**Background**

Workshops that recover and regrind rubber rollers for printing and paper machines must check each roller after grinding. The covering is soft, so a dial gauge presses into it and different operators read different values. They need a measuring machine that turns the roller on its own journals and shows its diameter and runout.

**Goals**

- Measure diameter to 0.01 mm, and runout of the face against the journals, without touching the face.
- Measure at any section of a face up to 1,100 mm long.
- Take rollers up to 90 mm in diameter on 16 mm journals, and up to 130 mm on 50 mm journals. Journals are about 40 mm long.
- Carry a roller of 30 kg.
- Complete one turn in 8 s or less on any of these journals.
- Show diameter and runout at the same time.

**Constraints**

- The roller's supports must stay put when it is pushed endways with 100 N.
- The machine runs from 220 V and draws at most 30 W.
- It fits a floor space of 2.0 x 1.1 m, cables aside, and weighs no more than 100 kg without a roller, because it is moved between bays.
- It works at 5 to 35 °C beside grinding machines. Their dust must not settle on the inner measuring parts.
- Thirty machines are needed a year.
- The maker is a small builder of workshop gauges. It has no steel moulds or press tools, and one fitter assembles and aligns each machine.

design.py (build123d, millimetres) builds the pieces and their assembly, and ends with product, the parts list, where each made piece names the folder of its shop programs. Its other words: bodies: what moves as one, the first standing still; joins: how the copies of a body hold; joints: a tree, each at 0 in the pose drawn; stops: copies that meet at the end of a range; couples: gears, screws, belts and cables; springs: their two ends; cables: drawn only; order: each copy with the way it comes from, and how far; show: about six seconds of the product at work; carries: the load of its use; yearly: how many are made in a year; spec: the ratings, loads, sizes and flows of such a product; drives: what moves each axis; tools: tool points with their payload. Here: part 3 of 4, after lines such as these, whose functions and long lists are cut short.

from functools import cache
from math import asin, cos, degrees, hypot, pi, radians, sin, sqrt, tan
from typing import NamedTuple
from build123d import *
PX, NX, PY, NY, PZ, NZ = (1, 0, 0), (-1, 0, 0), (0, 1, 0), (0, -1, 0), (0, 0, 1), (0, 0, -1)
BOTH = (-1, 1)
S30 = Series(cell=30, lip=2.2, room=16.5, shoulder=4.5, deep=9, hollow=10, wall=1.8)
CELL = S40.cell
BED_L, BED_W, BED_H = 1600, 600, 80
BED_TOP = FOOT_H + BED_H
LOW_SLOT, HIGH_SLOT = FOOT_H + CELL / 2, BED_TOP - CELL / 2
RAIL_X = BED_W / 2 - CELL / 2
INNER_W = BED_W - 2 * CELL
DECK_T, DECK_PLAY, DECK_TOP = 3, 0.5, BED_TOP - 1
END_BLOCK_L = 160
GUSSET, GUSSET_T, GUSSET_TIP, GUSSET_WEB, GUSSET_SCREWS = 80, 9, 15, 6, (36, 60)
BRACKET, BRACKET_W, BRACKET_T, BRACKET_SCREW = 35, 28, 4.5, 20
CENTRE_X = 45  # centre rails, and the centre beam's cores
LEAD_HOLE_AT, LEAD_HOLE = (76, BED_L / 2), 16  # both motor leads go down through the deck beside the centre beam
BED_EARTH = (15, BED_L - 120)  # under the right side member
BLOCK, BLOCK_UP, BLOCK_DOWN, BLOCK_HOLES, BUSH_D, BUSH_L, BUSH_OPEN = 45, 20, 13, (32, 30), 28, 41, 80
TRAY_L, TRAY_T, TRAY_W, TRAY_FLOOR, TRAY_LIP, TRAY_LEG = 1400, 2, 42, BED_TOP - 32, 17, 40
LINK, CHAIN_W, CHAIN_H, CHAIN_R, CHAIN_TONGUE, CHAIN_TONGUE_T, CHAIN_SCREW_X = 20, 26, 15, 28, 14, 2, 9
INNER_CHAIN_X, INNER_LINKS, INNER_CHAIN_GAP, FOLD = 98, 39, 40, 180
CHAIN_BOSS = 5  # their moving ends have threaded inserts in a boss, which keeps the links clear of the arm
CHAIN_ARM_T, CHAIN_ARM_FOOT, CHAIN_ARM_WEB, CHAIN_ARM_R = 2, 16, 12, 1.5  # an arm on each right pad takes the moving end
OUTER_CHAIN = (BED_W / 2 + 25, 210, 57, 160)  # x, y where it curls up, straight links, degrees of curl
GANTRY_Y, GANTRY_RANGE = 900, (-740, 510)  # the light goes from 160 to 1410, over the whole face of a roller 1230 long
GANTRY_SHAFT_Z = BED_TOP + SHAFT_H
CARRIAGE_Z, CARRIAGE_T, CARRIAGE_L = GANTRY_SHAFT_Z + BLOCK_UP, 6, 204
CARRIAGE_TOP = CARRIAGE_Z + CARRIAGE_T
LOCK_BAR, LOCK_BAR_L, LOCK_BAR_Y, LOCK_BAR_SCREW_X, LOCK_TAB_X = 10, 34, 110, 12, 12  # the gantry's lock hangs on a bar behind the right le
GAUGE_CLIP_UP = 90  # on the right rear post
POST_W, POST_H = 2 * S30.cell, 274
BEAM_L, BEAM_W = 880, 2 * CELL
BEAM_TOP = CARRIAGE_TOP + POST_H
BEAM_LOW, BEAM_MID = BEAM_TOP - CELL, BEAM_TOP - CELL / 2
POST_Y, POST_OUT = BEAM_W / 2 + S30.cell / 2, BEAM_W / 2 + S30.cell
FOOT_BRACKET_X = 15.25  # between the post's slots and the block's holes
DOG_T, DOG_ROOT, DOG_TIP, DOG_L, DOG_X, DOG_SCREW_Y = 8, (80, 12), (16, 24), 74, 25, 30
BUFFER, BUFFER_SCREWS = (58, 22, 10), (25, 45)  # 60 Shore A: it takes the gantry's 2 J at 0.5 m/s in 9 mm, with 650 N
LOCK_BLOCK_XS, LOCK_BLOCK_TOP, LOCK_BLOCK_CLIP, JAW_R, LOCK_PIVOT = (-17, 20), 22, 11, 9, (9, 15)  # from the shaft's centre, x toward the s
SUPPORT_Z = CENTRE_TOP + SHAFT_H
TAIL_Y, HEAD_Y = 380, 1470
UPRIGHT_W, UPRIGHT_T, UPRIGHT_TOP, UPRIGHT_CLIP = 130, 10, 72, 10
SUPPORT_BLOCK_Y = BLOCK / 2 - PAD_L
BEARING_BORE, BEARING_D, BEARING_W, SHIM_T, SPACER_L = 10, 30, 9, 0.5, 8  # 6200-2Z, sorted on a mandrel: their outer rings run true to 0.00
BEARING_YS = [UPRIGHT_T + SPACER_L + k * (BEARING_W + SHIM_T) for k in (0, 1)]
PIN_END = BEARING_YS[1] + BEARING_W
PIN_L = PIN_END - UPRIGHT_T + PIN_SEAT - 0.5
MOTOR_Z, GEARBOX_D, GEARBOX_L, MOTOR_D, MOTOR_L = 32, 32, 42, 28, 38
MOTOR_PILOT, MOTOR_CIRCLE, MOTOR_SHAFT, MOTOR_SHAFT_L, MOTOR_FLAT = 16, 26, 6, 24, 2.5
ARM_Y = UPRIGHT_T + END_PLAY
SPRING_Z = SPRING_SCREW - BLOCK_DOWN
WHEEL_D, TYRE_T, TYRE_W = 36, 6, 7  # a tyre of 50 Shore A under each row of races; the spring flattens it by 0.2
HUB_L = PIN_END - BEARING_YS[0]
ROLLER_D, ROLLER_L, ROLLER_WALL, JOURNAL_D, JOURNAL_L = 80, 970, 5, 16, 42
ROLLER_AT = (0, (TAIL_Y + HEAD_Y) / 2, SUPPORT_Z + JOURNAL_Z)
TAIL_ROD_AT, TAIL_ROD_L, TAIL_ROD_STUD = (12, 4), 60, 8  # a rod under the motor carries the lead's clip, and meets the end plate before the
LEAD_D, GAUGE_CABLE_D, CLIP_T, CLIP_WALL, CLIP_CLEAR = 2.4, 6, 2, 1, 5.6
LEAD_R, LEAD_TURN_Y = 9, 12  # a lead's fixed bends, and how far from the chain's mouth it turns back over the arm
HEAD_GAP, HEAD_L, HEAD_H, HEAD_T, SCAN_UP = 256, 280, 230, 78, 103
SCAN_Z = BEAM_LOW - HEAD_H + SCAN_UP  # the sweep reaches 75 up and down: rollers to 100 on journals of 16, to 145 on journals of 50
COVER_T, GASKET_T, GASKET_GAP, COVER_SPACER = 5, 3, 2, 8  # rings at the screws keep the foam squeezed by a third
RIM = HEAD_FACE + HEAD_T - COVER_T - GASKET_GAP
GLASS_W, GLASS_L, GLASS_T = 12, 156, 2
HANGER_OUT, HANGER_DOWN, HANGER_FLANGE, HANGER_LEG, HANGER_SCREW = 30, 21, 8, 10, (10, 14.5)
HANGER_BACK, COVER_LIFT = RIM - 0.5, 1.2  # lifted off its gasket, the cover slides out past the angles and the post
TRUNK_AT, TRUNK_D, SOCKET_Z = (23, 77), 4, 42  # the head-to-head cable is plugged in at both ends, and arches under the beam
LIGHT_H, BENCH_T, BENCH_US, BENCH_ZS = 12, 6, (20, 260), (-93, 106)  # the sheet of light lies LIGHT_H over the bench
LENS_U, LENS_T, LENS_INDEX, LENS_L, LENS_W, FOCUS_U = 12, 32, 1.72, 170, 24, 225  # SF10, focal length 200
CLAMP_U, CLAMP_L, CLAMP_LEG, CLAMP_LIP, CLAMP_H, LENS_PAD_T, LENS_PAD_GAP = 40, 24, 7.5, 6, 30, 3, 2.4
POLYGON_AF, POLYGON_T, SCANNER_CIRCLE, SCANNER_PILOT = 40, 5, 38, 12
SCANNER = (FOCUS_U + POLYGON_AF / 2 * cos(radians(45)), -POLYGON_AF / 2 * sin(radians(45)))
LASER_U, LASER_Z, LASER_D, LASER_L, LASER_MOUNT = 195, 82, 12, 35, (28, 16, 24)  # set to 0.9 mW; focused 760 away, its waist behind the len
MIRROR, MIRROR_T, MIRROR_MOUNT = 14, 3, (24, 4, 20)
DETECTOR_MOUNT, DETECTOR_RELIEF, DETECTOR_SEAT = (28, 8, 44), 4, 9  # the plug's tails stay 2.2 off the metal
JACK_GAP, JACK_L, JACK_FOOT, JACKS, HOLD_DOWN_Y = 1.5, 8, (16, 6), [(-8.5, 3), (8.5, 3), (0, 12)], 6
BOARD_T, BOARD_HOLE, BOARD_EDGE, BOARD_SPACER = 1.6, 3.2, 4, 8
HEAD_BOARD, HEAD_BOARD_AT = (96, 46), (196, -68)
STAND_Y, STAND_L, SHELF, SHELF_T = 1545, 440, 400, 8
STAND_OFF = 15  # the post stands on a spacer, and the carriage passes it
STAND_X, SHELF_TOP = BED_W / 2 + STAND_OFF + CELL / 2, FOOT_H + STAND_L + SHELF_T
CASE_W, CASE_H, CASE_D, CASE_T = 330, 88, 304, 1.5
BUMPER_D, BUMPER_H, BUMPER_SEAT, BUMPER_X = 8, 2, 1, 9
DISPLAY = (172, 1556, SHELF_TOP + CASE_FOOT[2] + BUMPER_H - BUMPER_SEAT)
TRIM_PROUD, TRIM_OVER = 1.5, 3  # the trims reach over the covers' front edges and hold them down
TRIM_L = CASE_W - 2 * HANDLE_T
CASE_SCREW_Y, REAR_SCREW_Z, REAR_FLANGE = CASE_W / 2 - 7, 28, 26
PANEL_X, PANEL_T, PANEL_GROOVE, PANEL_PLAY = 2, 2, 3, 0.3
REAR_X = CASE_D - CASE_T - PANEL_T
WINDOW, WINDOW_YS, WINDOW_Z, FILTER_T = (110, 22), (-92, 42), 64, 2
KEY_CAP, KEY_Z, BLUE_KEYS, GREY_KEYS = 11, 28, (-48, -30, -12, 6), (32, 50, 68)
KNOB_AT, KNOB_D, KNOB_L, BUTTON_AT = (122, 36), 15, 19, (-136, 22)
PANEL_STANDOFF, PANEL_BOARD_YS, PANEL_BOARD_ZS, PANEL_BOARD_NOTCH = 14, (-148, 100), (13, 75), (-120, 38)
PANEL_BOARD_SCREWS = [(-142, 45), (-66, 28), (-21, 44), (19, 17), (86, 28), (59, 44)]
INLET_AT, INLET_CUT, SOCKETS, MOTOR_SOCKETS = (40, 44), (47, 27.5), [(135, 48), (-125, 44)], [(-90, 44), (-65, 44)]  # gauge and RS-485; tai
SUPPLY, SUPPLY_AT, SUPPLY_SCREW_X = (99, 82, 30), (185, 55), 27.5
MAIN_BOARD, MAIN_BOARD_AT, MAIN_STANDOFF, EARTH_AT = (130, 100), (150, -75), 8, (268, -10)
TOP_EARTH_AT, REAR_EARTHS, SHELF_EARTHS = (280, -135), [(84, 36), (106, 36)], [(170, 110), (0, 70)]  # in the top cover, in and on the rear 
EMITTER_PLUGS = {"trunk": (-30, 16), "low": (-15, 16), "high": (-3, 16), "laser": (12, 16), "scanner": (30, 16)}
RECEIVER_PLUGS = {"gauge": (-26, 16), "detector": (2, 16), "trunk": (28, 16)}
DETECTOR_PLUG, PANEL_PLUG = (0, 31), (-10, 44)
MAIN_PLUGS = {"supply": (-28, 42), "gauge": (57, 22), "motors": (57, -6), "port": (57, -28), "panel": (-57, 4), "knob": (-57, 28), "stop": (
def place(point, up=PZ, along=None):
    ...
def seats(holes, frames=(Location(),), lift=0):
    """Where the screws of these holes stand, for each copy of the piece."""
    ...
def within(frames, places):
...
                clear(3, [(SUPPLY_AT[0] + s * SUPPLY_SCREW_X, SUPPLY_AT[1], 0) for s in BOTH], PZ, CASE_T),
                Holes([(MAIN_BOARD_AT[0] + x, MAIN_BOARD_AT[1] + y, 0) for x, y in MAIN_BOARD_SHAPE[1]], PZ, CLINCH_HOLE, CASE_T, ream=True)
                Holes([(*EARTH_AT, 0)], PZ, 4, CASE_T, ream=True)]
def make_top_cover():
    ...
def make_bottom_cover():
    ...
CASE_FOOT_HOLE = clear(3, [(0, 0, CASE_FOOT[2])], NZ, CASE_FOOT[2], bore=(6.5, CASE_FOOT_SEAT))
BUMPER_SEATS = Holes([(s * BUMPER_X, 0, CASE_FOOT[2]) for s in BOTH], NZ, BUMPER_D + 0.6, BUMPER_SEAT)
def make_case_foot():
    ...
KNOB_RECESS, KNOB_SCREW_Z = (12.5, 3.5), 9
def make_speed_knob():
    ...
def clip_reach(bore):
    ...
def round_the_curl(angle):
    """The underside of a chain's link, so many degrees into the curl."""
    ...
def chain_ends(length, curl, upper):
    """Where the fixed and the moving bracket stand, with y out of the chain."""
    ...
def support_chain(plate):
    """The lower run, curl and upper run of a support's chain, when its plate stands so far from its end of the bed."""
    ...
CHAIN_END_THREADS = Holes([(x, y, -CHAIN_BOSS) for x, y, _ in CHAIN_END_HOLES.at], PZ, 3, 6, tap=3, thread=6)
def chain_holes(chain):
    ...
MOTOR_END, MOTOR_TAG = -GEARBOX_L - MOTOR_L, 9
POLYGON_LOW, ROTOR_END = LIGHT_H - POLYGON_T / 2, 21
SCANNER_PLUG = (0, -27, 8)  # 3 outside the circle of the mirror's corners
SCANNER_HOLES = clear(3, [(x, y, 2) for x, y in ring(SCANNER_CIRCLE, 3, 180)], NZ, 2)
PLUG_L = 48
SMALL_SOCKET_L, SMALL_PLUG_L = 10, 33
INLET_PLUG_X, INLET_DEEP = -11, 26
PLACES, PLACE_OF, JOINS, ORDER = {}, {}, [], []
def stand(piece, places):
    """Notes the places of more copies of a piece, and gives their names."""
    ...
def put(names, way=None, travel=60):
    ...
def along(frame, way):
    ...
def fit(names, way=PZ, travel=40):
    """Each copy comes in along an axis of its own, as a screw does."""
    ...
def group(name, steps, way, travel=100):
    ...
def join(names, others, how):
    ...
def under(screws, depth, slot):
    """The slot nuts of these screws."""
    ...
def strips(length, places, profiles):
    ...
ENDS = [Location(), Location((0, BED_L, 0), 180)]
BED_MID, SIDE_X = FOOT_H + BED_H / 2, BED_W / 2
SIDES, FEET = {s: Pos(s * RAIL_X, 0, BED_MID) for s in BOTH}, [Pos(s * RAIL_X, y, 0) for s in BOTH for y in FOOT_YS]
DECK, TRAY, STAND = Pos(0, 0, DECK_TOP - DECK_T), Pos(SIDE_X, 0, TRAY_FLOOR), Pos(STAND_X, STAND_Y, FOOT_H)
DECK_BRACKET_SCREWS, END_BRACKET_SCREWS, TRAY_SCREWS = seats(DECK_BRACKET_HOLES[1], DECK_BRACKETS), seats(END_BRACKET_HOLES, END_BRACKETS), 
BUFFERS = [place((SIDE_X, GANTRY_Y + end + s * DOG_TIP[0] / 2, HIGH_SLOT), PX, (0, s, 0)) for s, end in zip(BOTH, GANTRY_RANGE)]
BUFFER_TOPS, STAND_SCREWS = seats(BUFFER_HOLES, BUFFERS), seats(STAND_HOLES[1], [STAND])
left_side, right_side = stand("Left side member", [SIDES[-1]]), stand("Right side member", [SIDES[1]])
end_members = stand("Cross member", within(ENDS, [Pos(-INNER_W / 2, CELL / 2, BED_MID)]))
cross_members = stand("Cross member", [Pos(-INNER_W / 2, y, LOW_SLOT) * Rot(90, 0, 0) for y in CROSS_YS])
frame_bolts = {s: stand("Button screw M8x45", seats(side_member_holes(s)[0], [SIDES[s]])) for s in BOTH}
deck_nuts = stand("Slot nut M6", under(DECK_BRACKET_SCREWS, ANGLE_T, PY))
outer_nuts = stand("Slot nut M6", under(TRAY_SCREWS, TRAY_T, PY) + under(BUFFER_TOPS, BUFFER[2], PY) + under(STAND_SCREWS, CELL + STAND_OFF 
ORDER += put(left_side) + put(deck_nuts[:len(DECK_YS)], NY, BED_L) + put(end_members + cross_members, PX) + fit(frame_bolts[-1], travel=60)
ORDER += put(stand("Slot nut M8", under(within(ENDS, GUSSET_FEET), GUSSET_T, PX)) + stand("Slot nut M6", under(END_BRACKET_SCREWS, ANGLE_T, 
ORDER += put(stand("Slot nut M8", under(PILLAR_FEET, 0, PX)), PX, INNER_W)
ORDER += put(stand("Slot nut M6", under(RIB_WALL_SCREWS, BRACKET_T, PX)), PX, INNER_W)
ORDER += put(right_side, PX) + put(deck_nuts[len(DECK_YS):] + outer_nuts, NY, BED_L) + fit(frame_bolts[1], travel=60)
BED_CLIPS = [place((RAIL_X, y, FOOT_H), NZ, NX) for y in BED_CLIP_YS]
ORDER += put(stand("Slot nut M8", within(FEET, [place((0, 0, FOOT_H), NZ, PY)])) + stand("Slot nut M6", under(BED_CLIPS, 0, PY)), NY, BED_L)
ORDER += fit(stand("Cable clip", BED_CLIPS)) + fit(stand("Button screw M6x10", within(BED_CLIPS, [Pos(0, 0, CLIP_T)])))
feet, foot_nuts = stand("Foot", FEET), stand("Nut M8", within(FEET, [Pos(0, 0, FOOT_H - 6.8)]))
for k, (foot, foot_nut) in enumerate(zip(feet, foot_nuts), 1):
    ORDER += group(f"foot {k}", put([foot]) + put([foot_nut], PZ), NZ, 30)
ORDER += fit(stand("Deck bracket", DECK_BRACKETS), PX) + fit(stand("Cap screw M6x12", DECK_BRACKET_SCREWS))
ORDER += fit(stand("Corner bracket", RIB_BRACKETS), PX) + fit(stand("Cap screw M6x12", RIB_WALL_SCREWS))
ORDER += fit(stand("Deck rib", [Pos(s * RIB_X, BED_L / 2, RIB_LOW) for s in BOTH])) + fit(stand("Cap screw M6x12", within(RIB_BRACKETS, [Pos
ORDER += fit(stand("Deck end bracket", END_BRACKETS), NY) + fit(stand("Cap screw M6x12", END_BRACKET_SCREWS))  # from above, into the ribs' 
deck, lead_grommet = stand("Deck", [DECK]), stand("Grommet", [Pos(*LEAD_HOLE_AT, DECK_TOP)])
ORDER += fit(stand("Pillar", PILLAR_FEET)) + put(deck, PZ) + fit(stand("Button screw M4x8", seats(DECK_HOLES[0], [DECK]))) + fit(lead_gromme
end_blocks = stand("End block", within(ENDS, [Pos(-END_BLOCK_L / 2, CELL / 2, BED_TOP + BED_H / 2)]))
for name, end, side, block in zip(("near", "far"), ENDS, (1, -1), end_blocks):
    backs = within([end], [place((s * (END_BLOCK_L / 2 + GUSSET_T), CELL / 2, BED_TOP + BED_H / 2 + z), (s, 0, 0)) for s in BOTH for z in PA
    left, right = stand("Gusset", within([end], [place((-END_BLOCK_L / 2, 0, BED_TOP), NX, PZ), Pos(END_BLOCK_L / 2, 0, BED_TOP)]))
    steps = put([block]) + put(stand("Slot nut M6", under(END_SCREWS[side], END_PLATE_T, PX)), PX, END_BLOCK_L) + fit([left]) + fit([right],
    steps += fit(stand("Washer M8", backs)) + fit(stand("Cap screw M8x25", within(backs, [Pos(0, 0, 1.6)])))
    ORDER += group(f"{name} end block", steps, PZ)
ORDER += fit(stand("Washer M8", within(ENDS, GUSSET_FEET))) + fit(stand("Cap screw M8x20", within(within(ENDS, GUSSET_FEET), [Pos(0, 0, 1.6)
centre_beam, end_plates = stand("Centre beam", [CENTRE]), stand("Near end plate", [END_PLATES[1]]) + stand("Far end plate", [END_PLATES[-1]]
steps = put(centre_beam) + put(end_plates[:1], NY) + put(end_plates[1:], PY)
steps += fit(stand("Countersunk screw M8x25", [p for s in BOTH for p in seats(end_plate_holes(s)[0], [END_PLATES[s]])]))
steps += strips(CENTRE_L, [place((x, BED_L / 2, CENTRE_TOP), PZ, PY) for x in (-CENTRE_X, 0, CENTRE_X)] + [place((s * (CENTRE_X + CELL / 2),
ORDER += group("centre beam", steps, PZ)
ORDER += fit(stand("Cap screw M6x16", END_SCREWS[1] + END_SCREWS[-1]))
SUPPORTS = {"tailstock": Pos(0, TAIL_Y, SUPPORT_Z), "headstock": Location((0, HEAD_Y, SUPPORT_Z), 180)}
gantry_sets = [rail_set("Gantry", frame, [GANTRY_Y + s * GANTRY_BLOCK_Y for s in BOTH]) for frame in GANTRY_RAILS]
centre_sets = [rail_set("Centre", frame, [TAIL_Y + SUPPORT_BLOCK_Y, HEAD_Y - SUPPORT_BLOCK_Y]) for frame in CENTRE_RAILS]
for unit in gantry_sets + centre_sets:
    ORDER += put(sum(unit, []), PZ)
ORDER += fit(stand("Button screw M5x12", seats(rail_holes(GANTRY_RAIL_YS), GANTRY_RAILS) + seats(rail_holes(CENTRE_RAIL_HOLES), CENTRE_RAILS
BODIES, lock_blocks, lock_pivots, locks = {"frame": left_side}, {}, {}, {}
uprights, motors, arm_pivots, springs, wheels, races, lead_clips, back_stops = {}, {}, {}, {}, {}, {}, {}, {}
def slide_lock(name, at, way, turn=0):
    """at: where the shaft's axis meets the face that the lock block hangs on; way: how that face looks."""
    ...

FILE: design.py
for k, (name, frame) in enumerate(SUPPORTS.items()):
    first = len(PLACE_OF)
    arm_at, wheel_at = frame * Pos(0, ARM_Y, MOTOR_Z), frame * place((0, BEARING_YS[0], MOTOR_Z), PY, PZ)
    motor, tail_rod = arm_at * place((0, 0, 0), PY, PZ), frame * place((TAIL_ROD_AT[0], 0, TAIL_ROD_AT[1]), NY, PZ)
    pads, pins = within([frame], [Pos(s * CENTRE_X, 0, BLOCK_UP) for s in BOTH]), within([frame], [place((x, 0, z), PY) for x, _, z in PIN_SEATS])
    uprights[name], rests = stand("Upright plate", [frame]), stand("Rest pin", within([frame], [Pos(p) for p in REST_SEATS.at]))
    join(rests, uprights[name], "glue")
    # The pads' screws are drawn tight on the rails, with the rest pins on the shafts
    steps = put(uprights[name]) + fit(rests, NZ) + fit(stand("Pad", pads), NY) + fit(stand("Cap screw M4x16", seats(UPRIGHT_HOLES[1], [frame])))
    steps += fit(stand("Tail rod", [tail_rod]))
    lead_clips[name], back_stops[name] = stand("Lead clip", [tail_rod * Pos(0, 0, TAIL_ROD_L)]), stand("Cap screw M5x10", [tail_rod * Pos(0, 0, TAIL_ROD_L + CLIP_T + 1)])
    steps += fit(lead_clips[name]) + fit(stand("Washer M5", [tail_rod * Pos(0, 0, TAIL_ROD_L + CLIP_T)])) + fit(back_stops[name])
    motors[name] = stand("Gearbox", [motor]) + stand("Motor", [motor]) + stand("Gearmotor shaft", [motor])
    arm, motor_screws = stand("Swing arm", [arm_at]), stand("Motor screw, thread lock", seats(ARM_HOLES[0], [arm_at]))
    arm_pivots[name] = stand("Shoulder screw", seats(UPRIGHT_HOLES[2], [frame]))
    steps += group(f"{name} motor", put(arm) + fit(motors[name], NZ) + fit(motor_screws), along(frame, PY)) + fit(arm_pivots[name])
    wheels[name] = stand("Wheel tyre", [wheel_at, wheel_at * Pos(0, 0, HUB_L - TYRE_W)]) + stand("Wheel hub", [wheel_at])
    wheels[name] += stand("Wheel set screw, thread lock", [wheel_at * place((MOTOR_FLAT + 8, 0, HUB_L / 2), PX)])
    join(wheels[name][:2], wheels[name][2:3], "glue")
    steps += group(f"{name} wheel", put(wheels[name][2:3]) + fit(wheels[name][:1], NZ) + fit(wheels[name][1:2]), along(frame, PY), 40) + fit(wheels[name][3:], travel=15)
    races[name] = []
    for n, pin_at in enumerate(pins, 1):
        rings = within([pin_at], [Pos(0, 0, y) for y in BEARING_YS])
        inner, outer = stand("Bearing inner ring", rings), stand("Bearing outer ring", rings)
        races[name] += outer
        stack = put(stand("Bearing pin", [pin_at * Pos(0, 0, PIN_END - PIN_L)])) + fit([inner[1], outer[1]], NZ) + fit(stand("Bearing shim", [rings[0] * Pos(0, 0, BEARING_W)]), NZ)
        stack += fit([inner[0], outer[0]], NZ) + fit(stand("Bearing spacer", [pin_at * Pos(0, 0, UPRIGHT_T)]), NZ)
        steps += group(f"{name} pin {n}", stack, along(frame, PY), 50)
    steps += fit(stand("Cap screw M4x12", seats(UPRIGHT_HOLES[0], [frame])))
    steps += fit(stand("Axial stop", [frame * Pos(0, UPRIGHT_T)])) + fit(stand("Countersunk screw M3x16", seats(AXIAL_STOP_HOLE, [frame * Pos(0, UPRIGHT_T)])))
    springs[name] = stand("Wheel spring", [frame * Pos(0, UPRIGHT_T / 2, SPRING_Z)])
    steps += fit(springs[name], NZ) + fit(stand("Spring screw, thread lock", seats(SPRING_BORE, [frame])), travel=15)
    ORDER += group(name, steps, PZ) + fit(stand("Cap screw M5x16", [p for p in seats(PAD_HOLES[0], pads) if p.position.X < CENTRE_X]))  # the last two come with the chain's arm
    swinging, turning = arm + motors[name][:2] + motor_screws, wheels[name] + motors[name][2:]
    BODIES[name] = [c for c in list(PLACE_OF)[first:] if c not in swinging + turning + races[name]] + [unit[part][k] for unit in centre_sets for part in (2, 3)]
    BODIES.update({f"{name} arm": swinging, f"{name} wheel": turning, **{f"{name} race {n}": [race] for n, race in enumerate(races[name], 1)}})
    ORDER += slide_lock(name, (CENTRE_X, (frame * Pos(0, UPRIGHT_T)).position.Y, SUPPORT_Z), along(frame, PY))

# Tray, chains, buffers and the display's post, on the right side member
buffers = stand("Buffer", BUFFERS)
ORDER += fit(buffers) + fit(stand("Buffer bush", within(BUFFER_TOPS, [Pos(0, 0, -BUFFER[2])]))) + fit(stand("Washer M6", BUFFER_TOPS)) + fit(stand("Button screw M6x20", within(BUFFER_TOPS, [Pos(0, 0, 1.6)])))
ORDER += put(stand("Chain tray", [TRAY]), PX) + fit(stand("Button screw M6x10", TRAY_SCREWS))
SUPPORT_CHAINS = {"tailstock": support_chain(TAIL_Y), "headstock": support_chain(BED_L - HEAD_Y)}
chains, chain_brackets = {}, {}


def screw_chain_end(holes):
    """One of the two screws also holds the clip that takes the lead's pull."""
    clipped, plain = holes
    return fit(stand("Cap screw M3x6", [plain])) + fit(stand("Chain clip", [clipped])) + fit(stand("Cap screw M3x8", [clipped * Pos(0, 0, CLIP_T)]))


for name, piece, side in zip(SUPPORTS, ("Inner drag chain", "Headstock drag chain"), BOTH):
    chain_at = Location((INNER_CHAIN_X, (BED_L + side * INNER_CHAIN_GAP) / 2, DECK_TOP), 90 + 90 * side) * Pos(0, -SUPPORT_CHAINS[name][0])
    chains[name], chain_brackets[name] = stand(piece, [chain_at]), within([chain_at], chain_ends(*SUPPORT_CHAINS[name]))
    first = len(PLACE_OF)
    ORDER += put(chains[name] + stand("Drag chain moving end", chain_brackets[name][1:]), PZ)
    chain_arm = Pos(CHAIN_ARM_X, (SUPPORTS[name] * Pos(0, SUPPORT_BLOCK_Y)).position.Y, CHAIN_ARM_Z)
    ORDER += fit(stand("Chain arm", [chain_arm])) + fit(stand("Cap screw M5x20", seats(CHAIN_ARM_HOLES[0], [chain_arm])))
    ORDER += screw_chain_end([chain_brackets[name][1] * place((-x, y, z - CHAIN_ARM_T), NZ, NX) for x, y, z in CHAIN_END_THREADS.at])
    BODIES[name] += list(PLACE_OF)[first:]
    ORDER += screw_chain_end([chain_brackets[name][0] * Pos(p) for p in CHAIN_END_HOLES.at])
OUTER_CHAIN_AT = Pos(*OUTER_CHAIN[:2], TRAY_FLOOR)
ORDER += put(stand("Outer drag chain", [OUTER_CHAIN_AT]), PZ) + fit(stand("Cap screw M3x8", seats(chain_holes(OUTER_CHAIN), [OUTER_CHAIN_AT])))
ORDER += fit(stand("Nut M3", [place((x, y, TRAY_FLOOR - TRAY_T), NZ) for x, y in chain_anchor(OUTER_CHAIN)]), travel=15)
ORDER += put(stand("Post spacer", [STAND * Pos(-(CELL + STAND_OFF) / 2, 0)]), PX) + put(stand("Display post", [STAND]), PX)
ORDER += fit(stand("Cap screw M6x50", STAND_SCREWS), travel=80)
shelf = stand("Shelf", [STAND * Pos(0, 0, STAND_L)])
ORDER += put(shelf, PZ) + fit(stand("Countersunk screw M8x25", seats(SHELF_HOLES[0], [PLACE_OF[shelf[0]]])))

TAG_T, TOOTHED_T = 0.8, 0.5
FRAME_EARTHS = [*within([PLACE_OF[shelf[0]]], [Pos(*SHELF_EARTHS[0], SHELF_T), place((*SHELF_EARTHS[1], 0), NZ, PX)]), SIDES[1] * place((*BED_EARTH, -BED_H / 2), NZ, PX)]
frame_tags, TAG_TOPS = stand("Earth tag", within(FRAME_EARTHS, [Pos(0, 0, TOOTHED_T)])), within(FRAME_EARTHS, [Pos(0, 0, TOOTHED_T + TAG_T)])
ORDER += fit(stand("Toothed washer M4", FRAME_EARTHS), travel=15) + fit(frame_tags, travel=15)
ORDER += fit(stand("Button screw M4x8", TAG_TOPS[:2]) + stand("Button screw M4x6", TAG_TOPS[2:]), travel=15)

# Gantry
first = len(PLACE_OF)
CARRIAGES = [Pos(s * RAIL_X, GANTRY_Y, CARRIAGE_Z) for s in BOTH]
CORNERS = [(i * RAIL_X, j) for i in BOTH for j in BOTH]
carriages, dog = stand("Carriage plate", CARRIAGES), stand("Stop dog", [CARRIAGES[1] * place((DOG_X - DOG_T / 2, 0, 0), PX, PY)])
steps = put(carriages[1:]) + put(dog, NZ) + fit(stand("Button screw M4x16", seats(CARRIAGE_HOLES[2], CARRIAGES[1:])))
steps += fit(stand("Lock bar", [CARRIAGES[1] * Pos(-LOCK_PIVOT[0], LOCK_BAR_Y, -LOCK_BAR / 2)]), NZ) + fit(stand("Cap screw M4x12", seats(CARRIAGE_HOLES[3], CARRIAGES[1:])))
ORDER += put(carriages[:1], PZ) + group("right carriage", steps, PZ) + fit(stand("Countersunk screw M5x16", seats(CARRIAGE_HOLES[0], CARRIAGES)))
GAUGE_CLIP = place((RAIL_X + POST_W / 2, GANTRY_Y + POST_Y, CARRIAGE_TOP + GAUGE_CLIP_UP), PX, PY)
FOOT_SCREWS = [place((x + s * S30.cell / 2, GANTRY_Y + j * (POST_OUT + BRACKET_T), CARRIAGE_TOP + BRACKET_SCREW), (0, j, 0)) for x, j in CORNERS for s in BOTH]
POST_SCREWS = [place((x + s * (POST_W / 2 + BRACKET_T), GANTRY_Y + j * POST_Y, BEAM_MID), (s, 0, 0)) for x, j in CORNERS for s in BOTH]
BEAM_SCREWS = [place((x + s * (POST_W / 2 + BRACKET_SCREW), GANTRY_Y + j * (BEAM_W / 2 + BRACKET_T), BEAM_MID), (0, j, 0)) for x, j in CORNERS for s in BOTH]
for k, (x, j) in enumerate(CORNERS):
    pair = slice(2 * k, 2 * k + 2)
    nuts = under(FOOT_SCREWS[pair] + POST_SCREWS[pair], BRACKET_T, PZ) + under([GAUGE_CLIP], 0, PZ) * (x > 0 and j > 0)
    steps = put(stand("Gantry post", [Pos(x, GANTRY_Y + j * POST_Y, CARRIAGE_TOP)])) + put(stand("Post nut M6", nuts), PZ, POST_H + 10)
    steps += fit(stand("Corner bracket", [place((x + s * FOOT_BRACKET_X, GANTRY_Y + j * POST_OUT, CARRIAGE_TOP), PZ, (0, j, 0)) for s in BOTH]
                       + [place((x + s * POST_W / 2, GANTRY_Y + j * BEAM_W / 2, BEAM_MID), (0, j, 0), (s, 0, 0)) for s in BOTH]), PX)
    ORDER += group(f"gantry post {k + 1}", steps + fit(stand("Cap screw M6x12", FOOT_SCREWS[pair] + POST_SCREWS[pair])), PZ)
ORDER += fit(stand("Washer M5", seats(CARRIAGE_HOLES[1], CARRIAGES, BRACKET_T))) + fit(stand("Cap screw M5x20", seats(CARRIAGE_HOLES[1], CARRIAGES, BRACKET_T + 1)))
ORDER += fit(stand("Cable clip", [GAUGE_CLIP])) + fit(stand("Button screw M6x10", [GAUGE_CLIP * Pos(0, 0, CLIP_T)]))

# Scan heads
HEADS = {s: Pos(s * HEAD_GAP / 2, GANTRY_Y, SCAN_Z) for s in BOTH}
BENCHES = {s: HEADS[s] * place((0, -LIGHT_H, 0), PY, NX) for s in BOTH}
HANGERS = {s: [place((s * (HEAD_GAP + HEAD_L) / 2 + end * HEAD_L / 2, GANTRY_Y, BEAM_LOW), PZ, (end, 0, 0)) for end in BOTH] for s in BOTH}
HANGER_SCREWS = seats(HANGER_HOLES[0], HANGERS[-1] + HANGERS[1])
SCANNER_AT = BENCHES[-1] * Pos(*SCANNER)
beam = stand("Gantry beam", [Pos(-BEAM_L / 2, GANTRY_Y, BEAM_MID)])
gauge = put(beam) + put(stand("Slot nut M6", under(BEAM_SCREWS, BRACKET_T, PX) + under(HANGER_SCREWS, HANGER_FLANGE, PX)), PX, BEAM_L)


def on_bench(side, u, z, turn=0, high=0):
    return BENCHES[side] * Location((-side * u, z, high), -side * turn)


def jack_screws(mount):
    return fit(stand("Jack screw", [mount * Pos(x, y, JACK_L) for x, y in JACKS]), travel=15)


closing, trunk_sockets = [], []
for side, name in zip(BOTH, ("Emitter", "Receiver")):
    holes, head, board = bench_holes(side), HEADS[side], BENCHES[side] * Pos(-side * HEAD_BOARD_AT[0], HEAD_BOARD_AT[1], BOARD_SPACER)
    plate, lens = stand(f"{name} bench", [BENCHES[side]]), stand("Strip lens", [BENCHES[side] * Location((-side * LENS_U, 0, 0), 90 + 90 * side)])
    lens_pins = stand("Spring pin 3x10", seats(holes[3], [BENCHES[side]], -BENCH_T))
    join(lens_pins, plate, "press")
    join(lens, plate, "glue")  # with silicone, which lets glass and bench grow apart
    steps = put(plate) + fit(lens_pins) + fit(lens)
    for k, mount in enumerate(CLAMP_MOUNTS, 1):
        clamp = stand("Lens clamp", [on_bench(side, *mount)])
        pad = stand("Lens pad", [on_bench(side, *mount) * Pos(0, LENS_PAD[1] / 2 - CLAMP_LEG / 2 - CLAMP_LIP, LENS_W + LENS_PAD_GAP - LENS_PAD_T)])
        join(pad, clamp, "glue")
        steps += group(f"{name.lower()} clamp {k}", put(clamp) + fit(pad, NZ), PY, 40)
    for k, mount in enumerate(TIMING_MOUNTS if side < 0 else [FOCUS_MOUNT], 1):
        frame = on_bench(side, *mount)
        detector = put(stand("Detector mount", [frame])) + jack_screws(frame) + fit(stand("Detector board", [frame * place((0, -DETECTOR_MOUNT[1], 0), NY, PX)]))
        steps += group(f"{name.lower()} detector {k}", detector + fit(stand("Cap screw M3x6", seats(DETECTOR_THREADS, [frame], BOARD_T))), PY, 60)
    if side < 0:
        frame = on_bench(side, *LASER_STAND)
        laser = put(stand("Laser mount", [frame])) + fit(stand("Laser module", [frame * place((0, 0, LIGHT_H), NY)])) + fit(stand("Set screw M3x5", [frame * Pos(0, 0, LIGHT_H + LASER_D / 2 + 4.98)]))
        frame = on_bench(side, *MIRROR_STAND)
        mirror_mount, fold_mirror = stand("Mirror mount", [frame]), stand("Fold mirror", [frame * place((0, -MIRROR_MOUNT[1], LIGHT_H), NY, PX)])
        join(fold_mirror, mirror_mount, "glue")
        steps += group("laser", laser, PY, 40) + group("fold mirror", put(mirror_mount) + jack_screws(frame) + fit(fold_mirror), PY, 40)
        scanner = stand("Scanner stator", [SCANNER_AT]) + stand("Scanner rotor", [SCANNER_AT])
        spinning = stand("Polygon mirror", [SCANNER_AT * Pos(0, 0, POLYGON_LOW)]) + stand("Lock nut M4", [SCANNER_AT * Pos(0, 0, POLYGON_LOW + POLYGON_T)])
        steps += fit(scanner) + fit(stand("Scanner screw, thread lock", seats(SCANNER_HOLES, [SCANNER_AT]))) + fit(spinning[:1]) + fit(spinning[1:])
    steps += fit(stand("Cap screw M3x12", seats(holes[1], [BENCHES[side]]) + seats(holes[4], [BENCHES[side]], JACK_FOOT_TOP))) + fit(stand("Board spacer", seats(holes[2], [BENCHES[side]])))
    steps += fit(stand(f"{name} board", [board])) + fit(stand("Cap screw M3x6", seats(holes[2], [BENCHES[side]], BOARD_SPACER + BOARD_T)))
    hood_at = head * place((0, 0, 0), (-side, 0, 0), (0, -side, 0))
    hood, glass = stand("Hood", [hood_at]), stand("Window", [hood_at * Pos(0, 0, GLASS_SEAT[2] - GLASS_T)])
    join(glass, hood, "glue")
    steps = put(stand(f"{name} housing", [head])) + group(f"{name.lower()} bench", steps, PY) + fit(stand("Cap screw M4x16", seats(holes[0], [BENCHES[side]])))
    steps += group(f"{name.lower()} hood", put(hood) + fit(glass, NZ), (-side, 0, 0), 30) + fit(stand("Cap screw M3x12", seats(HOOD_HOLES[0], [hood_at])))
    trunk_sockets += stand("Small socket", seats(housing_holes(side)[5], [head]))
    steps += fit(trunk_sockets[-1:])
    if side > 0:
        head_socket = stand("Socket", seats(housing_holes(side)[-1], [head]))
        steps += fit(head_socket)
    gasket, cover = (stand(piece, [head * place((0, y + t * (side > 0), 0), (0, -side, 0), (side, 0, 0))]) for piece, y, t in (("Head gasket", RIM, GASKET_T), ("Head cover", RIM + GASKET_GAP, COVER_T)))
    join(gasket, [f"{name} housing-1"], "glue")
    steps += put(gasket, PY)
    closing += fit(stand("Cover spacer", seats(housing_holes(side)[0], [head]))) + [{"put": cover, "path": [[0, COVER_LIFT, 0], [side * HEAD_L, 0, 0]]}]
    closing += fit(stand("Button screw M4x16", seats(housing_holes(side)[0], [head], GASKET_GAP + COVER_T)))
    steps += fit(stand("Left head angle", HANGERS[side][:1]) + stand("Right head angle", HANGERS[side][1:]), PX) + fit(stand("Cap screw M5x16", seats(HANGER_HOLES[1], HANGERS[side])))
    gauge += group(name.lower(), steps, NZ)
ORDER += group("gauge", gauge + fit(stand("Cap screw M6x16", HANGER_SCREWS)), PZ, 300) + fit(stand("Cap screw M6x12", BEAM_SCREWS))
# The beam is brought onto the detectors with the heads hanging, and then the covers go on
trunk_plugs, head_plug = stand("Small plug", [PLACE_OF[c] for c in trunk_sockets]), stand("Plug", [PLACE_OF[head_socket[0]]])
ORDER += fit(trunk_plugs + head_plug) + closing
SHORT_STRIP, MIDDLE_STRIP = BEAM_L // 2 - int(RAIL_X) - POST_W // 2 - BRACKET, 2 * (int(RAIL_X) - POST_W // 2 - BRACKET)
ORDER += strips(BEAM_L, [place((0, GANTRY_Y + y, BEAM_TOP), PZ, PX) for y in PAIR], beam)
ORDER += strips(MIDDLE_STRIP, [place((0, GANTRY_Y + j * BEAM_W / 2, BEAM_MID), (0, j, 0), PX) for j in BOTH], beam)
ORDER += strips(SHORT_STRIP, [place((i * (BEAM_L - SHORT_STRIP) / 2, GANTRY_Y + j * BEAM_W / 2, BEAM_MID), (0, j, 0), PX) for i in BOTH for j in BOTH], beam)
BODIES["scan mirror"] = scanner[1:] + spinning
BODIES["gantry"] = [c for c in list(PLACE_OF)[first:] if c not in BODIES["scan mirror"]] + [c for unit in gantry_sets for c in unit[2] + unit[3]]
ORDER += slide_lock("gantry", (RAIL_X, GANTRY_Y + LOCK_BAR_Y + LOCK_BAR / 2, GANTRY_SHAFT_Z), PY, 180)

# The bed's slot strips
ORDER += strips(BED_L, [place((-SIDE_X, BED_L / 2, z), NX, PY) for z in (LOW_SLOT, HIGH_SLOT)], left_side)
ORDER += strips(INNER_W, within(ENDS, [place((0, 0, z), NY, PX) for z in (LOW_SLOT, HIGH_SLOT)]), end_members)
ORDER += strips(SHORT_STRIP, within(ENDS, [place((s * (END_BLOCK_L / 2 + GUSSET + SHORT_STRIP / 2 + 2), CELL / 2, BED_TOP), PZ, PX) for s in BOTH]), end_members)
ORDER += strips(END_BLOCK_L, within(ENDS, [place((0, CELL / 2, BED_TOP + BED_H), PZ, PX), *[place((0, 0, BED_TOP + BED_H / 2 + z), NY, PX) for z in PAIR]]), end_blocks)

# Display
CASE = Pos(DISPLAY)
MAIN_BOARD_Z, PANEL_BOARD_X = MAIN_STANDOFF, PANEL_X + PANEL_STANDOFF


def facing(x, spots, way=NX):
    """Places on the display's panels."""
    return [CASE * place((x, y, z), way, (0, way[0], 0)) for y, z in spots]


front_panel, filters = stand("Front panel", facing(PANEL_X, [(0, 0)], PX)), stand("Display filter", facing(PANEL_X + PANEL_T, [(y, WINDOW_Z) for y in WINDOW_YS], PX))
panel_posts, panel_board = stand("Standoff M3x14", facing(PANEL_X, PANEL_BOARD_SCREWS, PX)), stand("Panel board", facing(PANEL_BOARD_X + BOARD_T, [(0, 0)]))
keys = stand("Blue key", facing(PANEL_BOARD_X, [(y, KEY_Z) for y in BLUE_KEYS])) + stand("Grey key", facing(PANEL_BOARD_X, [(y, KEY_Z) for y in GREY_KEYS]))
encoder = stand("Speed encoder", facing(PANEL_X + PANEL_T, [KNOB_AT])) + stand("Encoder shaft", facing(PANEL_X + PANEL_T, [KNOB_AT]))
knob = stand("Speed knob", facing(PANEL_X - 0.5, [KNOB_AT]))
knob += stand("Set screw M3x5", [PLACE_OF[knob[0]] * place((1.5 + 5, 0, KNOB_SCREW_Z), PX)])
BODIES["speed knob"] = encoder[1:] + knob
join(panel_posts, front_panel, "press")
join(filters, front_panel, "glue")
join(keys, panel_board, "solder")
front = put(front_panel) + fit(panel_posts, NZ) + fit(filters) + fit(encoder, NZ) + fit(stand("Encoder nut", facing(PANEL_X, [KNOB_AT]))) + fit(knob[:1]) + fit(knob[1:], travel=12)
front += fit(stand("Stop button", facing(PANEL_X, [BUTTON_AT]))) + fit(stand("Thin nut M16x1", facing(PANEL_X + PANEL_T, [BUTTON_AT], PX)))
front += group("panel board", put(panel_board) + fit(keys), PX, 40) + fit(stand("Cap screw M3x6", facing(PANEL_BOARD_X + BOARD_T, PANEL_BOARD_SCREWS, PX)))
trims = stand("Front trim", [CASE * place((0, TRIM_L / 2, 0), NY, PX), CASE * place((0, -TRIM_L / 2, CASE_H), PY, PX)])
front = put(trims[:1]) + group("front panel", front, PZ) + put(trims[1:], PZ)
for s, name in zip(BOTH, ("near", "far")):
    cheek = [CASE * place((0, s * CASE_W / 2, CASE_H / 2), (0, s, 0), PX)]
    steps = put(stand("Handle", cheek)) + fit(stand("Side rail", cheek), NZ) + fit(stand("Cap screw M3x8", seats(SIDE_RAIL_HOLES[0], cheek)))
    front += group(f"{name} cheek", steps, (0, s, 0), 40) + fit(stand("Black cap screw M4x16", seats(HANDLE_HOLES[0], cheek)))
rear_panel, inlet = stand("Rear panel", facing(REAR_X, [(0, 0)], PX)), stand("Mains inlet", facing(REAR_X + PANEL_T, [INLET_AT], PX))
sockets = stand("Socket", facing(REAR_X + PANEL_T, SOCKETS, PX))
motor_sockets = stand("Small socket", facing(REAR_X + PANEL_T, MOTOR_SOCKETS, PX))
join(inlet, rear_panel, "snap")
rear = put(rear_panel) + fit(inlet + sockets + motor_sockets) + fit(stand("Thin nut M16x1.5", facing(REAR_X, SOCKETS)) + stand("Thin nut M10x0.75", facing(REAR_X, MOTOR_SOCKETS)))
TOP = CASE * place((0, 0, CASE_H), NZ, PX)
STUDS = {"bottom": CASE * Pos(*EARTH_AT), "top": TOP * Pos(*TOP_EARTH_AT), "rear": facing(REAR_X + PANEL_T, REAR_EARTHS)[0], "post": facing(REAR_X, REAR_EARTHS, PX)[1]}
STACKED = {"Toothed washer M4": TOOTHED_T, "Earth tag": TAG_T, "Nut M4": 3.2, "Knurled nut M4": 9.2}
bottom, top, stud_tags = stand("Bottom cover", [CASE]), stand("Top cover", [TOP]), {name: [] for name in STUDS}


def earth_stud(name, sheet, z, *over):
    """A stud clinched in a sheet z thick, with a toothed washer, a terminal."""
    stud = stand("Earth stud", [STUDS[name]])
    join(stud, sheet, "press")
    steps = fit(stud, NZ)
    for piece in ("Toothed washer M4", "Earth tag", *over):
        copy = stand(piece, [STUDS[name] * Pos(0, 0, z)])
        stud_tags[name] += copy * (piece == "Earth tag")
        steps, z = steps + fit(copy), z + STACKED[piece]
    return steps


# The panel's own earth stays as it is when the lead to the shelf is taken off the post
rear += earth_stud("rear", rear_panel, PANEL_T, "Nut M4") + earth_stud("post", rear_panel, PANEL_T, "Toothed washer M4", "Knurled nut M4")
main_posts = stand("Standoff M3x8", [CASE * Pos(p) for p in BOTTOM_HOLES[2].at])
join(main_posts, bottom, "press")
steps = put(bottom) + fit(main_posts, NZ) + earth_stud("bottom", bottom, CASE_T, "Nut M4", *["Earth tag"] * 3, "Nut M4")
steps += fit(stand("Main board", [CASE * Pos(*MAIN_BOARD_AT, MAIN_BOARD_Z)])) + fit(stand("Cap screw M3x6", [CASE * Pos(x, y, MAIN_BOARD_Z + BOARD_T) for x, y, _ in BOTTOM_HOLES[2].at]))
steps += fit(stand("Power supply", [CASE * Pos(*SUPPLY_AT, CASE_T)])) + fit(stand("Cap screw M3x6", seats(BOTTOM_HOLES[1], [CASE])))
steps += [{"group": "case front", "steps": front}, {"put": ["@case front"], "path": [[-2 * TRIM_OVER, 0, 0], [0, 0, 120]]}]
CASE_FEET = seats(BOTTOM_HOLES[0], [CASE])
REAR_FEET = [CASE * place((CASE_D, y, CASE_H / 2 + z), PX, PZ) for y, z in grid(2 * CASE_SCREW_Y, 2 * REAR_SCREW_Z)]
case_feet = stand("Case foot", [place(p.position, NZ, PX) for p in CASE_FEET])
steps += fit(case_feet) + fit(stand("Cap screw M3x16", seats(CASE_FOOT_HOLE, CASE_FEET))) + group("rear panel", rear, PZ, 120)
steps += [{"group": "top cover", "steps": put(top) + earth_stud("top", top, CASE_T, "Nut M4")}, {"put": ["@top cover"], "path": [[2 * TRIM_OVER, 0, 0], [0, 0, 60]]}]
bumpers = stand("Bumper", [PLACE_OF[foot] * place((x, y, z - BUMPER_SEAT), NZ) for foot in case_feet for x, y, z in BUMPER_SEATS.at])
steps += fit(stand("Case foot", REAR_FEET)) + fit(stand("Cap screw M3x16", seats(CASE_FOOT_HOLE, REAR_FEET))) + fit(bumpers, NZ)
join(bumpers, case_feet, "glue")
join(bumpers, shelf, "rests")
plugs, cord_plug = stand("Plug", [PLACE_OF[sockets[0]]]) + stand("Small plug", [PLACE_OF[c] for c in motor_sockets]), stand("Mains plug", [PLACE_OF[inlet[0]] * Pos(INLET_PLUG_X, 0, 2.5)])
join(cord_plug, inlet, "press")  # it is held by the friction of its contacts, and pulls out by hand
ORDER += group("display", steps, PZ, 40) + fit(plugs + cord_plug + stand("Socket cap", [PLACE_OF[sockets[1]]]))

# The roller that is measured
ROLLER = place(ROLLER_AT, PY)
roller = stand("Roller shaft", [ROLLER * Pos(0, 0, -ROLLER_L / 2 - JOURNAL_L)]) + stand("Roller shell", [ROLLER * Pos(0, 0, 4 - ROLLER_L / 2)])
roller += stand("Roller end", [ROLLER * place((0, 0, s * ROLLER_L / 2), (0, 0, s)) for s in BOTH])
BODIES["roller"] = roller
ORDER += [{"put": roller, "path": [[0, 0, 70], [0, -1500, 0]]}]


# ---------------------------------------------------------------- cables

def cable(d, finish, *legs):
    """legs: (body, points); a point may carry its heading, else it heads from its last neighbour to its next."""
    stops = [(body, *(p if len(p) == 2 else (p, None))) for body, points in legs for p in points]
    spots = [Vector(p) for _, p, _ in stops]
    heading = lambda k: (spots[min(k + 1, len(spots) - 1)] - spots[k]).normalized() + (spots[k] - spots[k - 1]).normalized() if 0 < k < len(spots) - 1 else spots[k or 1] - spots[(k or 1) - 1]
    return {"d": d, "finish": finish, "through": [[body, [round(v, 2) for v in spots[k]], [round(v, 3) for v in Vector(way or heading(k)).normalized()]] for k, (body, _, way) in enumerate(stops)]}


def spots(frame, points):
    """Points and headings of a frame's own, as they lie in the machine."""
    there = lambda p: tuple((frame * Pos(p)).position)
    return [(there(p[0]), along(frame, p[1])) if len(p) == 2 else there(p) for p in points]


def through_chain(chain, floor):
    """From the curled end to the fixed bracket."""
    x, y, links, curl = chain
    links_at = [round_the_curl(curl) * Pos(0, -CHAIN_TONGUE), *[round_the_curl(curl * k / 4) for k in range(4, -1, -1)], Pos(0, links * LINK + CHAIN_TONGUE / 2)]
    return [p for link in links_at for p in spots(Pos(x, y, floor) * link, [((0, 0, CHAIN_H / 2), PY)])]


def through_clip(frame, bore, size, way=PY):
    return spots(frame, [((clip_reach(bore), s * way[1] * size, bore / 2 + CLIP_WALL), way) for s in BOTH])


def shifted(points, by):
    return [(tuple(Vector(p[0]) + by), p[1]) if len(p) == 2 else tuple(Vector(p) + by) for p in points]


def plug_end(name):
    return spots(PLACE_OF[name], [((0, 0, SMALL_PLUG_L if name.startswith("Small") else PLUG_L), NZ)])


def at_motor(name, s, out):
    """A wire from its tag, in a slack loop under the motor and through the clip; out: the way along the support's x in which it leaves."""
    loop = spots(SUPPORTS[name], [(TAIL_ROD_AT[0] - out * x, y, z) for x, y, z in ((10, -87, 29), (22, -78, 21), (17, -66, 14.5))])
    clip = through_clip(PLACE_OF[lead_clips[name][0]], 2 * LEAD_D, 5, (0, -out, 0))
    return spots(PLACE_OF[motors[name][1]], [((0, -s * MOTOR_TAG, MOTOR_END - 5), NZ)]) + shifted(loop + clip, Vector(0, 0, s * LEAD_D / 2))


CHAIN_CLIP_Z, CHAIN_CLIP_YS = CLIP_WALL + LEAD_D, [CHAIN_TONGUE / 2 + 3 * s for s in BOTH]  # a chain clip's bore over its seat, and its faces from the chain's mouth

def over_arm(name, s, out):
    """On behind the pad, through the clip on the arm, and round the arm's edge into the chain's moving end."""
    r, centre = LEAD_R + s * LEAD_D / 2, LEAD_R - CHAIN_BOSS - CHAIN_ARM_T - CHAIN_CLIP_Z
    turn = spots(chain_brackets[name][1], [*[((0, y, centre - r), PY) for y in (-LINK, CHAIN_CLIP_YS[0], LEAD_TURN_Y)], ((0, LEAD_TURN_Y + r, centre), PZ), ((0, LEAD_TURN_Y, centre + r), NY)])
    (_, behind, _), (_, _, high) = at_motor(name, s, out)[-1][0], turn[0][0]
    return [((x, behind, high), PX) for x in (CENTRE_X, INNER_CHAIN_X - LINK)] + turn


def to_grommet(name, s, out):
    """Round the chain's fold, along its lower run, through the clip on its fixed bracket, and down through the deck."""
    r, centre = LEAD_R + s * LEAD_D / 2, CHAIN_TONGUE_T + CHAIN_CLIP_Z - LEAD_R
    hole_x, hole_y = LEAD_HOLE_AT[0] - INNER_CHAIN_X, (INNER_CHAIN_GAP - LEAD_D) / 2
    links = [PLACE_OF[chains[name][0]] * round_the_curl(FOLD * k / 4) for k in range(4, -1, -1)] + [chain_brackets[name][0] * Pos(0, -LINK)]
    return [p for link in links for p in spots(link, [((s * LEAD_D, 0, CHAIN_H / 2), PY)])] + spots(chain_brackets[name][0], [
        *[((0, y, centre + r), PY) for y in CHAIN_CLIP_YS], *[((out * x, hole_y, centre + r), (-out, 0, 0)) for x in (-LEAD_R, hole_x + LEAD_R)],
        *[((out * (hole_x + LEAD_R - r), hole_y, z), NZ) for z in (centre, centre - 2 * LEAD_R)]])


def under_bed(s, out):
    """The four wires as one bundle, clear of the floor, from the grommet through the bed's clips."""
    across, lengthwise = Vector(0, -out, -s) * LEAD_D / 2, Vector(out, 0, -s) * LEAD_D / 2
    clips = [p for clip in BED_CLIPS for p in through_clip(clip, GAUGE_CABLE_D, 6)]
    return shifted([((130, BED_L / 2, 58), (4, 0, -1))], across) + shifted(clips, lengthwise) + shifted([((320, 1430, 42), PX), (490, 1455, 36)], across)


TO_DISPLAY = [(552, 1480, 90), (565, 1477, 320), (560, 1477, 470), (544, 1477, 540)]
BLACK, RED = "black rubber", "#b02a28 plastic"
CABLES = []
for s, colour in zip(BOTH, (BLACK, RED)):
    beside = Vector(-0.4 * s, -0.4 * s, 1.1 * s + 1.4)
    for name, apart, out, end in (("tailstock", Vector(), 1, plugs[1]), ("headstock", Vector(0, 4, 0), -1, plugs[2])):
        CABLES += [cable(LEAD_D, colour, (name, at_motor(name, s, out) + over_arm(name, s, out)),
                         ("frame", to_grommet(name, s, out) + under_bed(s, out) + shifted(TO_DISPLAY, beside + apart) + shifted(plug_end(end), Vector(0, s * LEAD_D / 2, 0))))]
CABLES += [cable(GAUGE_CABLE_D, BLACK, ("gantry", [(plug_end(head_plug[0])[0][0], PX), ((490, 932, 332), PY), ((456, 965, 334), NX), ((360, 965, 332), NX), *through_clip(GAUGE_CLIP, GAUGE_CABLE_D, 6, NY), (330, 966, 222), (385, 968, 170)]),
                 ("frame", [(450, 990, 80), (530, 1080, 8), (590, 1180, 3), (540, 1210, 3), (480, 1090, 3), (440, 1010, 3), (385, 900, 3), (365, 700, 3), (362, 500, 8), (356, 400, 90), (345, 320, 150), (330, 255, 169)] + through_chain(OUTER_CHAIN, TRAY_FLOOR)
                  + [(345, 1418, 104), (400, 1460, 40), (480, 1530, 3), (652, 1636, 3), (697, 1676, 110), (634, 1689, 250), (620, 1691, 385), (597, 1691, 495), (560, 1691, 549)] + plug_end(plugs[0]))),
           cable(7, BLACK, ("frame", spots(PLACE_OF[cord_plug[0]], [((0, 0, 38), PZ)]) + [(562, 1588, 522), (617, 1596, 360), (702, 1596, 170), (747, 1611, 30), (752, 1676, 3.5), ((732, 1756, 3.5), PY)])),  # the mains cord goes on to a wall plug
           cable(TRUNK_D, BLACK, ("gantry", [(plug_end(trunk_plugs[0])[0][0], PX), ((0, GANTRY_Y + TRUNK_AT[0], BEAM_LOW - 10), PX), *plug_end(trunk_plugs[1])]))]


def from_plug(board, at, *way, rise=14):
    return spots(board, [((*at, BOARD_T), PZ), (at[0] + way[0], at[1] + way[1], BOARD_T + rise)])


def in_head(d, board, at, lean, side, points, end):
    return cable(d, "grey plastic", ("gantry", from_plug(PLACE_OF[board], at, *lean) + [tuple(on_bench(side, u, z, 0, h).position) for u, z, h in points] + end))


def to_plug(board, at, *way, rise=14):
    start, over = from_plug(PLACE_OF[board], at, *way, rise=rise)
    return [over, (start[0], tuple(-Vector(start[1])))]


CABLES += [in_head(2.5, "Emitter board-1", EMITTER_PLUGS["low"], (-4, 0), -1, [(150, -58, 33)], to_plug("Detector board-1", DETECTOR_PLUG, 0, 0)),
           in_head(2.5, "Emitter board-1", EMITTER_PLUGS["high"], (0, 4), -1, [(170, 0, 36), (145, 55, 33)], to_plug("Detector board-2", DETECTOR_PLUG, 0, 0)),
           *[in_head(1.2, "Emitter board-1", (EMITTER_PLUGS["laser"][0] + 2.5 * k, EMITTER_PLUGS["laser"][1]), (0, 4), -1, [(195 + 2 * k, 0, 30), (168 + 2 * k, 62, 24), (163 + 2 * k, 76, 15)],
                     spots(PLACE_OF["Laser module-1"], [((-2 * k, 0, -LASER_L / 2), PZ)])) for k in (-1, 0, 1)],
           cable(2.5, "grey plastic", ("gantry", spots(PLACE_OF["Emitter board-1"], [((*EMITTER_PLUGS["scanner"], BOARD_T + h), PZ) for h in (0, 12)])
                                       + spots(SCANNER_AT, [(-6.5, -32.5, 30), *[((*SCANNER_PLUG[:2], h), NZ) for h in (21.5, SCANNER_PLUG[2])]]))),
           in_head(2.5, "Receiver board-1", RECEIVER_PLUGS["detector"], (0, 4), 1, [(198, -20, 32)], to_plug("Detector board-3", DETECTOR_PLUG, 0, 0)),
           in_head(4, "Receiver board-1", RECEIVER_PLUGS["gauge"], (-4, 4), 1, [(248, -20, 32), (248, 20, 22), (254, SOCKET_Z - 3, LIGHT_H + 1)], spots(PLACE_OF[head_socket[0]], [((0, 0, -12), PZ)])),
           *[in_head(TRUNK_D, f"{name} board-1", sockets_of["trunk"], (2 * side, 4), side, [(150, -20, 38), (108, 30, 38), (70, 62, 36)], spots(PLACE_OF[trunk], [((0, 0, -SMALL_SOCKET_L), PZ)]))
             for side, name, sockets_of, trunk in zip(BOTH, ("Emitter", "Receiver"), (EMITTER_PLUGS, RECEIVER_PLUGS), trunk_sockets)]]


def in_case(d, colour, *points):
    return cable(d, colour, ("frame", spots(CASE, points)))


def from_main(d, colour, plug_name, lean, *points, beside=0):
    x, y = MAIN_PLUGS[plug_name]
    return cable(d, colour, ("frame", from_plug(PLACE_OF["Main board-1"], (x + beside, y), *lean, rise=18) + spots(CASE, points)))


INLET_BACK, TERMINAL_X, TERMINAL_Z = REAR_X + PANEL_T - INLET_DEEP, SUPPLY_AT[0] + SUPPLY[0] / 2 - 7, CASE_T + 16
TERMINALS = {name: SUPPLY_AT[1] + y for name, y in (("L", 22), ("N", 12), ("FG", 2), ("-V", -8), ("+V", -18))}
to_terminal = lambda name: [(TERMINAL_X + 5, TERMINALS[name], TERMINAL_Z + 20), ((TERMINAL_X, TERMINALS[name], TERMINAL_Z), NZ)]
EARTH = "green and yellow plastic"


def at_tag(tag, turn=0):
    """An earth wire's end on its ring terminal, and its next point."""
    return spots(PLACE_OF[tag] * Rot(0, 0, turn), [(0, 4, 1.3), (0, 16, 10)])


def earth_wire(start, *points):
    return cable(2.4, EARTH, ("frame", [*start, *points]))


CABLES += [in_case(2.4, "brown plastic", ((INLET_BACK, INLET_AT[0] + 16, INLET_AT[1]), NX), *to_terminal("L")),
           in_case(2.4, "blue plastic", ((INLET_BACK, INLET_AT[0] + 4, INLET_AT[1]), NX), *to_terminal("N")),
           earth_wire(spots(CASE, [((INLET_BACK, INLET_AT[0] - 12, INLET_AT[1]), NX), (262, 22, 30)]), *at_tag(stud_tags["bottom"][0])[::-1]),
           earth_wire(at_tag(stud_tags["bottom"][1], 60), *spots(CASE, [(246, 30, 36), *to_terminal("FG")])),
           earth_wire(at_tag(stud_tags["bottom"][2], -45), *spots(CASE, [(284, 40, 16), (284, 68, 18)]), *at_tag(stud_tags["rear"][0], 180)[::-1]),
           earth_wire(at_tag(stud_tags["bottom"][3], 150), *spots(CASE, [(246, -30, 50), (236, 20, 76), (250, 90, 74)]), *at_tag(stud_tags["top"][0], 30)[::-1]),
           earth_wire(at_tag(stud_tags["post"][0], 180), *spots(CASE, [(322, 96, 2), (322, 50, -12), (324, 0, -12), (340, -18, -12), (356, 0, -12), (352, 50, -10)]), *at_tag(frame_tags[0], 180)[::-1]),
           earth_wire(at_tag(frame_tags[1], 90), *[((STAND_X - 10, STAND_Y + CELL + 3, z), NZ) for z in (420, 200, 56)], ((STAND_X - 14, STAND_Y + CELL - 20, 38), NY), *at_tag(frame_tags[2], -120)[::-1]),
           from_main(2, RED, "supply", (4, 4), (190, 10, 48), (222, TERMINALS["+V"] - 4, 40), to_terminal("+V")[1], beside=-1.25),
           from_main(2, BLACK, "supply", (4, 4), (190, 16, 50), (222, TERMINALS["-V"] - 4, 42), to_terminal("-V")[1], beside=1.25),
           from_main(4, "grey plastic", "gauge", (2, 4), (240, 20, 66), (258, 112, 58), ((REAR_X + PANEL_T - 12, *SOCKETS[0]), PX)),
           *[from_main(3, RED, "motors", (6, 3 * s), ((REAR_X + PANEL_T - SMALL_SOCKET_L, *at), PX), beside=1.5 * s) for s, at in zip(BOTH, MOTOR_SOCKETS)],
           from_main(3, "grey plastic", "port", (6, 0), ((REAR_X + PANEL_T - 12, *SOCKETS[1]), PX)),
           from_main(3.5, "grey plastic", "panel", (-4, 2), (55, -10, 44), ((PANEL_BOARD_X + BOARD_T, -PANEL_PLUG[0], PANEL_PLUG[1]), NX)),
           from_main(2.5, "grey plastic", "knob", (-2, 4), (60, 80, 40), ((PANEL_X + PANEL_T + 7, *KNOB_AT), NX)),
           *[from_main(2, colour, "stop", (-6, 0), ((PANEL_X + 28, BUTTON_AT[0] + 3 * s, BUTTON_AT[1]), NX), beside=1.25 * s) for s, colour in zip(BOTH, (RED, BLACK))]]


# ---------------------------------------------------------------- assembly

def copies(piece, part):
    return [p * part for p in PLACES[piece]]


if __name__ == "__main__":
    assembly = Compound(children=[
        *copies("Left side member", make_left_side_member()),  # Left side member
        *copies("Right side member", make_right_side_member()),  # Right side member
        *copies("Cross member", make_cross_member()),  # Cross member
        *copies("End block", make_end_block()),  # End block
        *copies("Centre beam", make_centre_beam()),  # Centre beam
        *copies("Gantry post", make_gantry_post()),  # Gantry post
        *copies("Gantry beam", make_gantry_beam()),  # Gantry beam
        *copies("Display post", make_display_post()),  # Display post
        *copies("Deck bracket", make_deck_bracket()),  # Deck bracket
        *copies("Deck", make_deck()),  # Deck
        *copies("Near end plate", make_near_end_plate()),  # Near end plate
        *copies("Far end plate", make_far_end_plate()),  # Far end plate
        *copies("Chain tray", make_chain_tray()),  # Chain tray
        *copies("Carriage plate", make_carriage_plate()),  # Carriage plate
        *copies("Stop dog", make_stop_dog()),  # Stop dog
        *copies("Lock block", make_lock_block()),  # Lock block
        *copies("Lock screw", make_lock_screw()),  # Lock screw
        *copies("Upright plate", make_upright_plate()),  # Upright plate
        *copies("Pad", make_pad()),  # Pad
        *copies("Bearing pin", make_bearing_pin()),  # Bearing pin
        *copies("Bearing spacer", make_bearing_spacer()),  # Bearing spacer
        *copies("Wheel hub", make_wheel_hub()),  # Wheel hub
        *copies("Wheel tyre", make_wheel_tyre()),  # Wheel tyre
        *copies("Axial stop", make_axial_stop()),  # Axial stop
        *copies("Emitter housing", make_emitter_housing()),  # Emitter housing
        *copies("Receiver housing", make_receiver_housing()),  # Receiver housing
        *copies("Head cover", make_head_cover()),  # Head cover
        *copies("Head gasket", make_head_gasket()),  # Head gasket
        *copies("Hood", make_hood()),  # Hood
        *copies("Left head angle", make_left_head_angle()),  # Left head angle
        *copies("Right head angle", make_right_head_angle()),  # Right head angle
        *copies("Emitter bench", make_emitter_bench()),  # Emitter bench
        *copies("Receiver bench", make_receiver_bench()),  # Receiver bench
        *copies("Lens clamp", make_lens_clamp()),  # Lens clamp
        *copies("Lens pad", make_lens_pad()),  # Lens pad
        *copies("Laser mount", make_laser_mount()),  # Laser mount
        *copies("Mirror mount", make_mirror_mount()),  # Mirror mount
        *copies("Detector mount", make_detector_mount()),  # Detector mount
        *copies("Emitter board", make_emitter_board()),  # Emitter board
        *copies("Receiver board", make_receiver_board()),  # Receiver board
        *copies("Detector board", make_detector_board()),  # Detector board
        *copies("Main board", make_main_board()),  # Main board
        *copies("Panel board", make_panel_board()),  # Panel board
        *copies("Shelf", make_shelf()),  # Shelf
        *copies("Handle", make_handle()),  # Handle
        *copies("Side rail", make_side_rail()),  # Side rail
        *copies("Front trim", make_front_trim()),  # Front trim
        *copies("Front panel", make_front_panel()),  # Front panel
        *copies("Rear panel", make_rear_panel()),  # Rear panel
        *copies("Display filter", make_display_filter()),  # Display filter
        *copies("Top cover", make_top_cover()),  # Top cover
        *copies("Bottom cover", make_bottom_cover()),  # Bottom cover
        *copies("Case foot", make_case_foot()),  # Case foot
        *copies("Speed knob", make_speed_knob()),  # Speed knob
        *copies("Post spacer", make_post_spacer()),  # Post spacer
        *copies("Deck end bracket", make_deck_end_bracket()),  # Deck end bracket
        *copies("Buffer", make_buffer()),  # Buffer
        *copies("Lock bar", make_lock_bar()),  # Lock bar
        *copies("Rest pin", make_rest_pin()),  # Rest pin
